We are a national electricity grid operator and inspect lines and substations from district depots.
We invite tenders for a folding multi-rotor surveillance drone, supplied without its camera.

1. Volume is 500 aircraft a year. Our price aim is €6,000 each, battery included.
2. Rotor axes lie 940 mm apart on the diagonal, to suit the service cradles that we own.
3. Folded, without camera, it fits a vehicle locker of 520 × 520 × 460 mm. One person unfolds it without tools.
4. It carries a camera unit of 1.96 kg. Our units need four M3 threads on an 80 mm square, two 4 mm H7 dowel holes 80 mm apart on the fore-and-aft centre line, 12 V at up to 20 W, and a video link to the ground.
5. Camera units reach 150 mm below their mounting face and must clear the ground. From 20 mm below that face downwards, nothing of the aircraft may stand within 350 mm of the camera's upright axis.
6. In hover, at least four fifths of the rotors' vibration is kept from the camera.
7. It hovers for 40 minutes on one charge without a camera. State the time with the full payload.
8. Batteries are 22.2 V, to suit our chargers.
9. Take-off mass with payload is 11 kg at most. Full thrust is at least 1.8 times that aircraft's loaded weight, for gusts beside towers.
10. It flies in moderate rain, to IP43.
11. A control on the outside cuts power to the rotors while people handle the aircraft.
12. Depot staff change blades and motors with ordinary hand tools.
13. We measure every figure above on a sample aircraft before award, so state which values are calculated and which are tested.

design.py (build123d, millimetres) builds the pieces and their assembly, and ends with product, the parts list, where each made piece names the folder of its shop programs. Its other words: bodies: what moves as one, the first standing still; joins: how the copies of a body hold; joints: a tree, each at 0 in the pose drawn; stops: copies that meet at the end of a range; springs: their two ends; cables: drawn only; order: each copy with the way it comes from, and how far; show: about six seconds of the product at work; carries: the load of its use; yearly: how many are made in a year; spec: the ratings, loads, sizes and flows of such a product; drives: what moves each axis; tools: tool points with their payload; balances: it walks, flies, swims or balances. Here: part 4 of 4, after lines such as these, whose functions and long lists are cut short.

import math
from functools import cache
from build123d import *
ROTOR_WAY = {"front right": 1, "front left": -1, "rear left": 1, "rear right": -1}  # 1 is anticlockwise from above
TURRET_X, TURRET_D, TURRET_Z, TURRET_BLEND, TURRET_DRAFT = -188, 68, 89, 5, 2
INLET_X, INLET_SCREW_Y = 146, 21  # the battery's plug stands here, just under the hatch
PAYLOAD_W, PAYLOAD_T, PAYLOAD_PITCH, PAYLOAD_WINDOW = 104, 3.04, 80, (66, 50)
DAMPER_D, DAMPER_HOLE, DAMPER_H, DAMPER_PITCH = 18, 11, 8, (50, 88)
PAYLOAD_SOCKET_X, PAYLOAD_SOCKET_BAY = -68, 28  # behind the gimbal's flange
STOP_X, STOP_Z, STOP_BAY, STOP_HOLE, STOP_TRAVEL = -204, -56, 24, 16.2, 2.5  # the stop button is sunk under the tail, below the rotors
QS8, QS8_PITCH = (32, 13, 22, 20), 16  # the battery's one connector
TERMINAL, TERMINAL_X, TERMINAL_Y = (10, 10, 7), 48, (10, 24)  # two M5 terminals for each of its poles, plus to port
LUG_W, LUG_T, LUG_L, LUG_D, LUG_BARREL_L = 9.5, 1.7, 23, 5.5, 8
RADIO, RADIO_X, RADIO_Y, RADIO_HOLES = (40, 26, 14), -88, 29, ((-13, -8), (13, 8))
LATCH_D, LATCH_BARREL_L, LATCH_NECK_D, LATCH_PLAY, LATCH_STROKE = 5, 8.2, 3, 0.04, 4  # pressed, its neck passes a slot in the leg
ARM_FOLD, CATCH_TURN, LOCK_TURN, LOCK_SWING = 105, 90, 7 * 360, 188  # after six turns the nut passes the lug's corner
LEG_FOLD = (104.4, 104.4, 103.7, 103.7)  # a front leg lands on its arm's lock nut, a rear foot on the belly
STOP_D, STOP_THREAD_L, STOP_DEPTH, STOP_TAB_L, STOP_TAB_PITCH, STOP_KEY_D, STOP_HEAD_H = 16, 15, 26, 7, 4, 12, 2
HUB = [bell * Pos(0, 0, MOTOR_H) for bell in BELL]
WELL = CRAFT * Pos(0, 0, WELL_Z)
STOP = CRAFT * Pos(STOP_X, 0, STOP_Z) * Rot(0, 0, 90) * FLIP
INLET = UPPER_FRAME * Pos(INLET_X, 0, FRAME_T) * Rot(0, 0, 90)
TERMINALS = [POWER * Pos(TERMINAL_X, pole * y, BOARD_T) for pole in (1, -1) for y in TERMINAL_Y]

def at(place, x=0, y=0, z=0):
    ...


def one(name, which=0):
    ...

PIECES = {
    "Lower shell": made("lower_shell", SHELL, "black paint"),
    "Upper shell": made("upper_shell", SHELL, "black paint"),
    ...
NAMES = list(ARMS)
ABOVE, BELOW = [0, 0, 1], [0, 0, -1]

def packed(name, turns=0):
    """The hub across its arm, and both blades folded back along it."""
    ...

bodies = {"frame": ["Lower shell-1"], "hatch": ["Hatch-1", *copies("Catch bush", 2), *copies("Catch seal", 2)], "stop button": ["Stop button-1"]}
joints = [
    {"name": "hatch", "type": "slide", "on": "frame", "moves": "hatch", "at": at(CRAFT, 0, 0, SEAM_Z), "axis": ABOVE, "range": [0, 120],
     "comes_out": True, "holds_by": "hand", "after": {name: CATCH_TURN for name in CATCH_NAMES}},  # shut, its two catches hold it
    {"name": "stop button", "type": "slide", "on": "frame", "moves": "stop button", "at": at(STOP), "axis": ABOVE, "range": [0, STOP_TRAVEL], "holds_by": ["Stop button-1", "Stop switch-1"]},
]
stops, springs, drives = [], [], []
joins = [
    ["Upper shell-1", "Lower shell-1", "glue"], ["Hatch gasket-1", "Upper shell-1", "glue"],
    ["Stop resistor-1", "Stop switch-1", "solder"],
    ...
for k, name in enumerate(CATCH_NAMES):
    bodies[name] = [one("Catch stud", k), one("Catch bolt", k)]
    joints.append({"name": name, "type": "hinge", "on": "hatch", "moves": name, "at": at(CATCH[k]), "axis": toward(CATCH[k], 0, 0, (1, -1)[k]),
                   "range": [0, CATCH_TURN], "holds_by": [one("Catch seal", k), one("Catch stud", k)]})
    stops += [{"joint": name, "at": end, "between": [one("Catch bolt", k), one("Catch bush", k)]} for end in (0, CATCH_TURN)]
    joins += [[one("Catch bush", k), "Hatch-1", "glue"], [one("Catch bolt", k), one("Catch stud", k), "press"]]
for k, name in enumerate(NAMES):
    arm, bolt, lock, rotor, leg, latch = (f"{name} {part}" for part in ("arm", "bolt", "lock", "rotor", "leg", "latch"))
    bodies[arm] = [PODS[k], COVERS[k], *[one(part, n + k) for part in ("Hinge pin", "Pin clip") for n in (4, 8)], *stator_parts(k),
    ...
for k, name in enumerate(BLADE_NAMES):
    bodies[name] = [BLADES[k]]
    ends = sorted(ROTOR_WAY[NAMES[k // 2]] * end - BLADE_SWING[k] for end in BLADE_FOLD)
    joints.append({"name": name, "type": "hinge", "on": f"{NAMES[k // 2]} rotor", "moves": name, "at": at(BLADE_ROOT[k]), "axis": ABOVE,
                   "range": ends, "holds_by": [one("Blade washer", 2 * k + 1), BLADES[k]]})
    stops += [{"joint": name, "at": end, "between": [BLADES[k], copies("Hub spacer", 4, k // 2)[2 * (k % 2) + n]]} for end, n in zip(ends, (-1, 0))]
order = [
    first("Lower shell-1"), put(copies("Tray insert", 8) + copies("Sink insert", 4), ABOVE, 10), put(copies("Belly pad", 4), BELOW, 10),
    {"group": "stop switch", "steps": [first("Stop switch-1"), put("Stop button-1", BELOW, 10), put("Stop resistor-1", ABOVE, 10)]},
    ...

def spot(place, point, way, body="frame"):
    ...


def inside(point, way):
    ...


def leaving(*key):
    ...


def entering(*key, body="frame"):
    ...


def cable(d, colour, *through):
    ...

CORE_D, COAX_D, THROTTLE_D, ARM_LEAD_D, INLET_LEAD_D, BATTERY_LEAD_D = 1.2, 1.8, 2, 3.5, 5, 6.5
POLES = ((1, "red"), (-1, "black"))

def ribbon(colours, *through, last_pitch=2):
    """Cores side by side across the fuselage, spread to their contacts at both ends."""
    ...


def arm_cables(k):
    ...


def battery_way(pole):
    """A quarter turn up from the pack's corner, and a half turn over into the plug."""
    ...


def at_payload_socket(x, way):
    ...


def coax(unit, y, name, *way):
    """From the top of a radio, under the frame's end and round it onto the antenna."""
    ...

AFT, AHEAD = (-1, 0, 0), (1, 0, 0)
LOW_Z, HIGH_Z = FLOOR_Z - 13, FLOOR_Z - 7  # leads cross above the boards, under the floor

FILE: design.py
cables = [
    *[cable(BATTERY_LEAD_D, colour, *battery_way(pole)) for pole, colour in POLES],
    *[cable(INLET_LEAD_D, colour, spot(INLET, (pole * (QS8_PITCH + way * INLET_LEAD_D) / 2, 0, -QS8[2]), (0, 0, -1)), inside((INLET_X, pole * (QS8_PITCH / 2 + way * 4 + 1), -16), (0, 0, -1)),
            spot(TERMINALS[1 - pole + (way > 0)], (LUG_L - LUG_W / 2, 0, TERMINAL[2] + LUG_D / 2), AFT)) for pole, colour in POLES for way in (-1, 1)],
    *[lead for k in range(4) for lead in arm_cables(k)],
    *ribbon("red red white yellow black black", leaving("Power board-1", "pilot"), inside((5.5, 0, -36.9), AFT), inside((1, 0, -41.4), (0, 0, -1)), entering("Flight controller-1", "supply")),
    *ribbon("red red black black", leaving("Power board-1", "radio"), inside((2, -24, LOW_Z), AFT), inside((-44, -35, LOW_Z), AFT), entering("Data radio-1", "supply")),
    *ribbon("orange black", leaving("Power board-1", "payload"), inside((2, -13, LOW_Z), AFT), inside((-55, -1, LOW_Z), AFT), inside((PAYLOAD_SOCKET_X, 0, -46), (0, 0, -1)), at_payload_socket(0, -1)),
    *ribbon("orange black", leaving("Power board-1", "video"), inside((2, 13, LOW_Z), AFT), inside((-55, 13, LOW_Z), AFT), inside((-104, 7, -53), (-1, -0.1, -0.4)), entering("Video transmitter-1", "supply")),
    *ribbon("blue black", leaving("Power board-1", "stop"), inside((83, -36, LOW_Z + 2), AFT), inside((20, -42, LOW_Z + 2), AFT), inside((-45, -42, LOW_Z + 2), AFT), inside((-140, -10, LOW_Z + 2), (-1, 0.3, 0)),
            inside((STOP_X + 12, -2, -12), AFT), spot(STOP, (-STOP_TAB_PITCH / 2, 0, -STOP_DEPTH - STOP_TAB_L), (0, 0, 1)), last_pitch=STOP_TAB_PITCH),
    *ribbon("white green black", leaving("Flight controller-1", "gimbal"), inside((PAYLOAD_SOCKET_X + 3.5, -1, -59), (0, 0.2, -1)), at_payload_socket(3.5, -1)),
    *ribbon("yellow black", at_payload_socket(-3.5, 1), inside((-81, -2, -53), AFT), inside((-106, -6, -54), (-1, 0, -0.3)), entering("Video transmitter-1", "video")),
    *ribbon("red white black", leaving("Flight controller-1", "receiver"), entering("Control receiver-1", "data")),
    *ribbon("white green black", leaving("Flight controller-1", "data"), entering("Data radio-1", "data")),
    *ribbon("red white green black", leaving("Flight controller-1", "satellite"), inside((-85, 6, LOW_Z + 2), AFT), inside((-140, 6, LOW_Z + 2), AFT), inside((TURRET_X, 0, 30), (0, 0, 1)),
            entering("Satellite board-1", "data")),
    *[coax("Control receiver", side * 4, name, inside((-82, RADIO_Y + side * 4, HIGH_Z), AHEAD), inside((40, side * 30, HIGH_Z), AHEAD), inside((134, side * 34, HIGH_Z - 3), AHEAD))
      for side, name in ((1, "port"), (-1, "starboard"))],
    coax("Data radio", 0, "data", inside((-108, -RADIO_Y - 2, -36), AFT), inside((-134, -34, -34), (-1, -0.1, 0.2))),
    coax("Video transmitter", 6, "video", inside((-153, 24, -38), (0.2, 1, 0.8))),
]


def each(part, value):
    return {f"{name} {part}": value for name in NAMES}


def spin(turns):
    return {f"{name} rotor": 360 * turns * way for name, way in ROTOR_WAY.items()}


product = {
    "name": "Folding surveillance quadcopter 940",
    "yearly": 500,
    "balances": True,
    "pieces": PIECES,
    "bodies": bodies,
    "joins": joins,
    "joints": joints,
    "stops": stops,
    "springs": springs,
    "drives": drives,
    "tools": [{"on": "Payload plate-1", "at": at(WELL, 0, 0, -DAMPER_H - PAYLOAD_T), "payload_kg": 1.96}],
    "carries": [{"on": ["Payload plate-1"], "newtons": 19.2}],
    "cables": cables,
    "order": order,
    "show": [
        {"move": spin(1), "seconds": 0.7},
        {"move": spin(9), "seconds": 2.4, "steady": True},
        {"move": spin(10), "seconds": 0.5},
        {"move": {"stop button": STOP_TRAVEL, **each("lock", LOCK_TURN), **{joint: value for name in NAMES for joint, value in packed(name, 10).items()}}, "seconds": 0.7},
        {"move": {**each("bolt", LOCK_SWING), **each("latch", LATCH_STROKE)}, "seconds": 0.4},
        {"move": each("leg", min(LEG_FOLD)), "seconds": 0.6},
        {"move": {**each("latch", 0), **each("arm", ARM_FOLD)}, "seconds": 1},
    ],
    "spec": {
        "grams": 7690,
        "volts": 22.2, "watts": 800, "run_hours": 0.67, "ip": 43,  # in hover, and for moderate rain
        "loads": [{"on": one("Hub base", k), "newtons": 47, "way": ABOVE, "at": at(HUB[k])} for k in range(4)],
    },
}
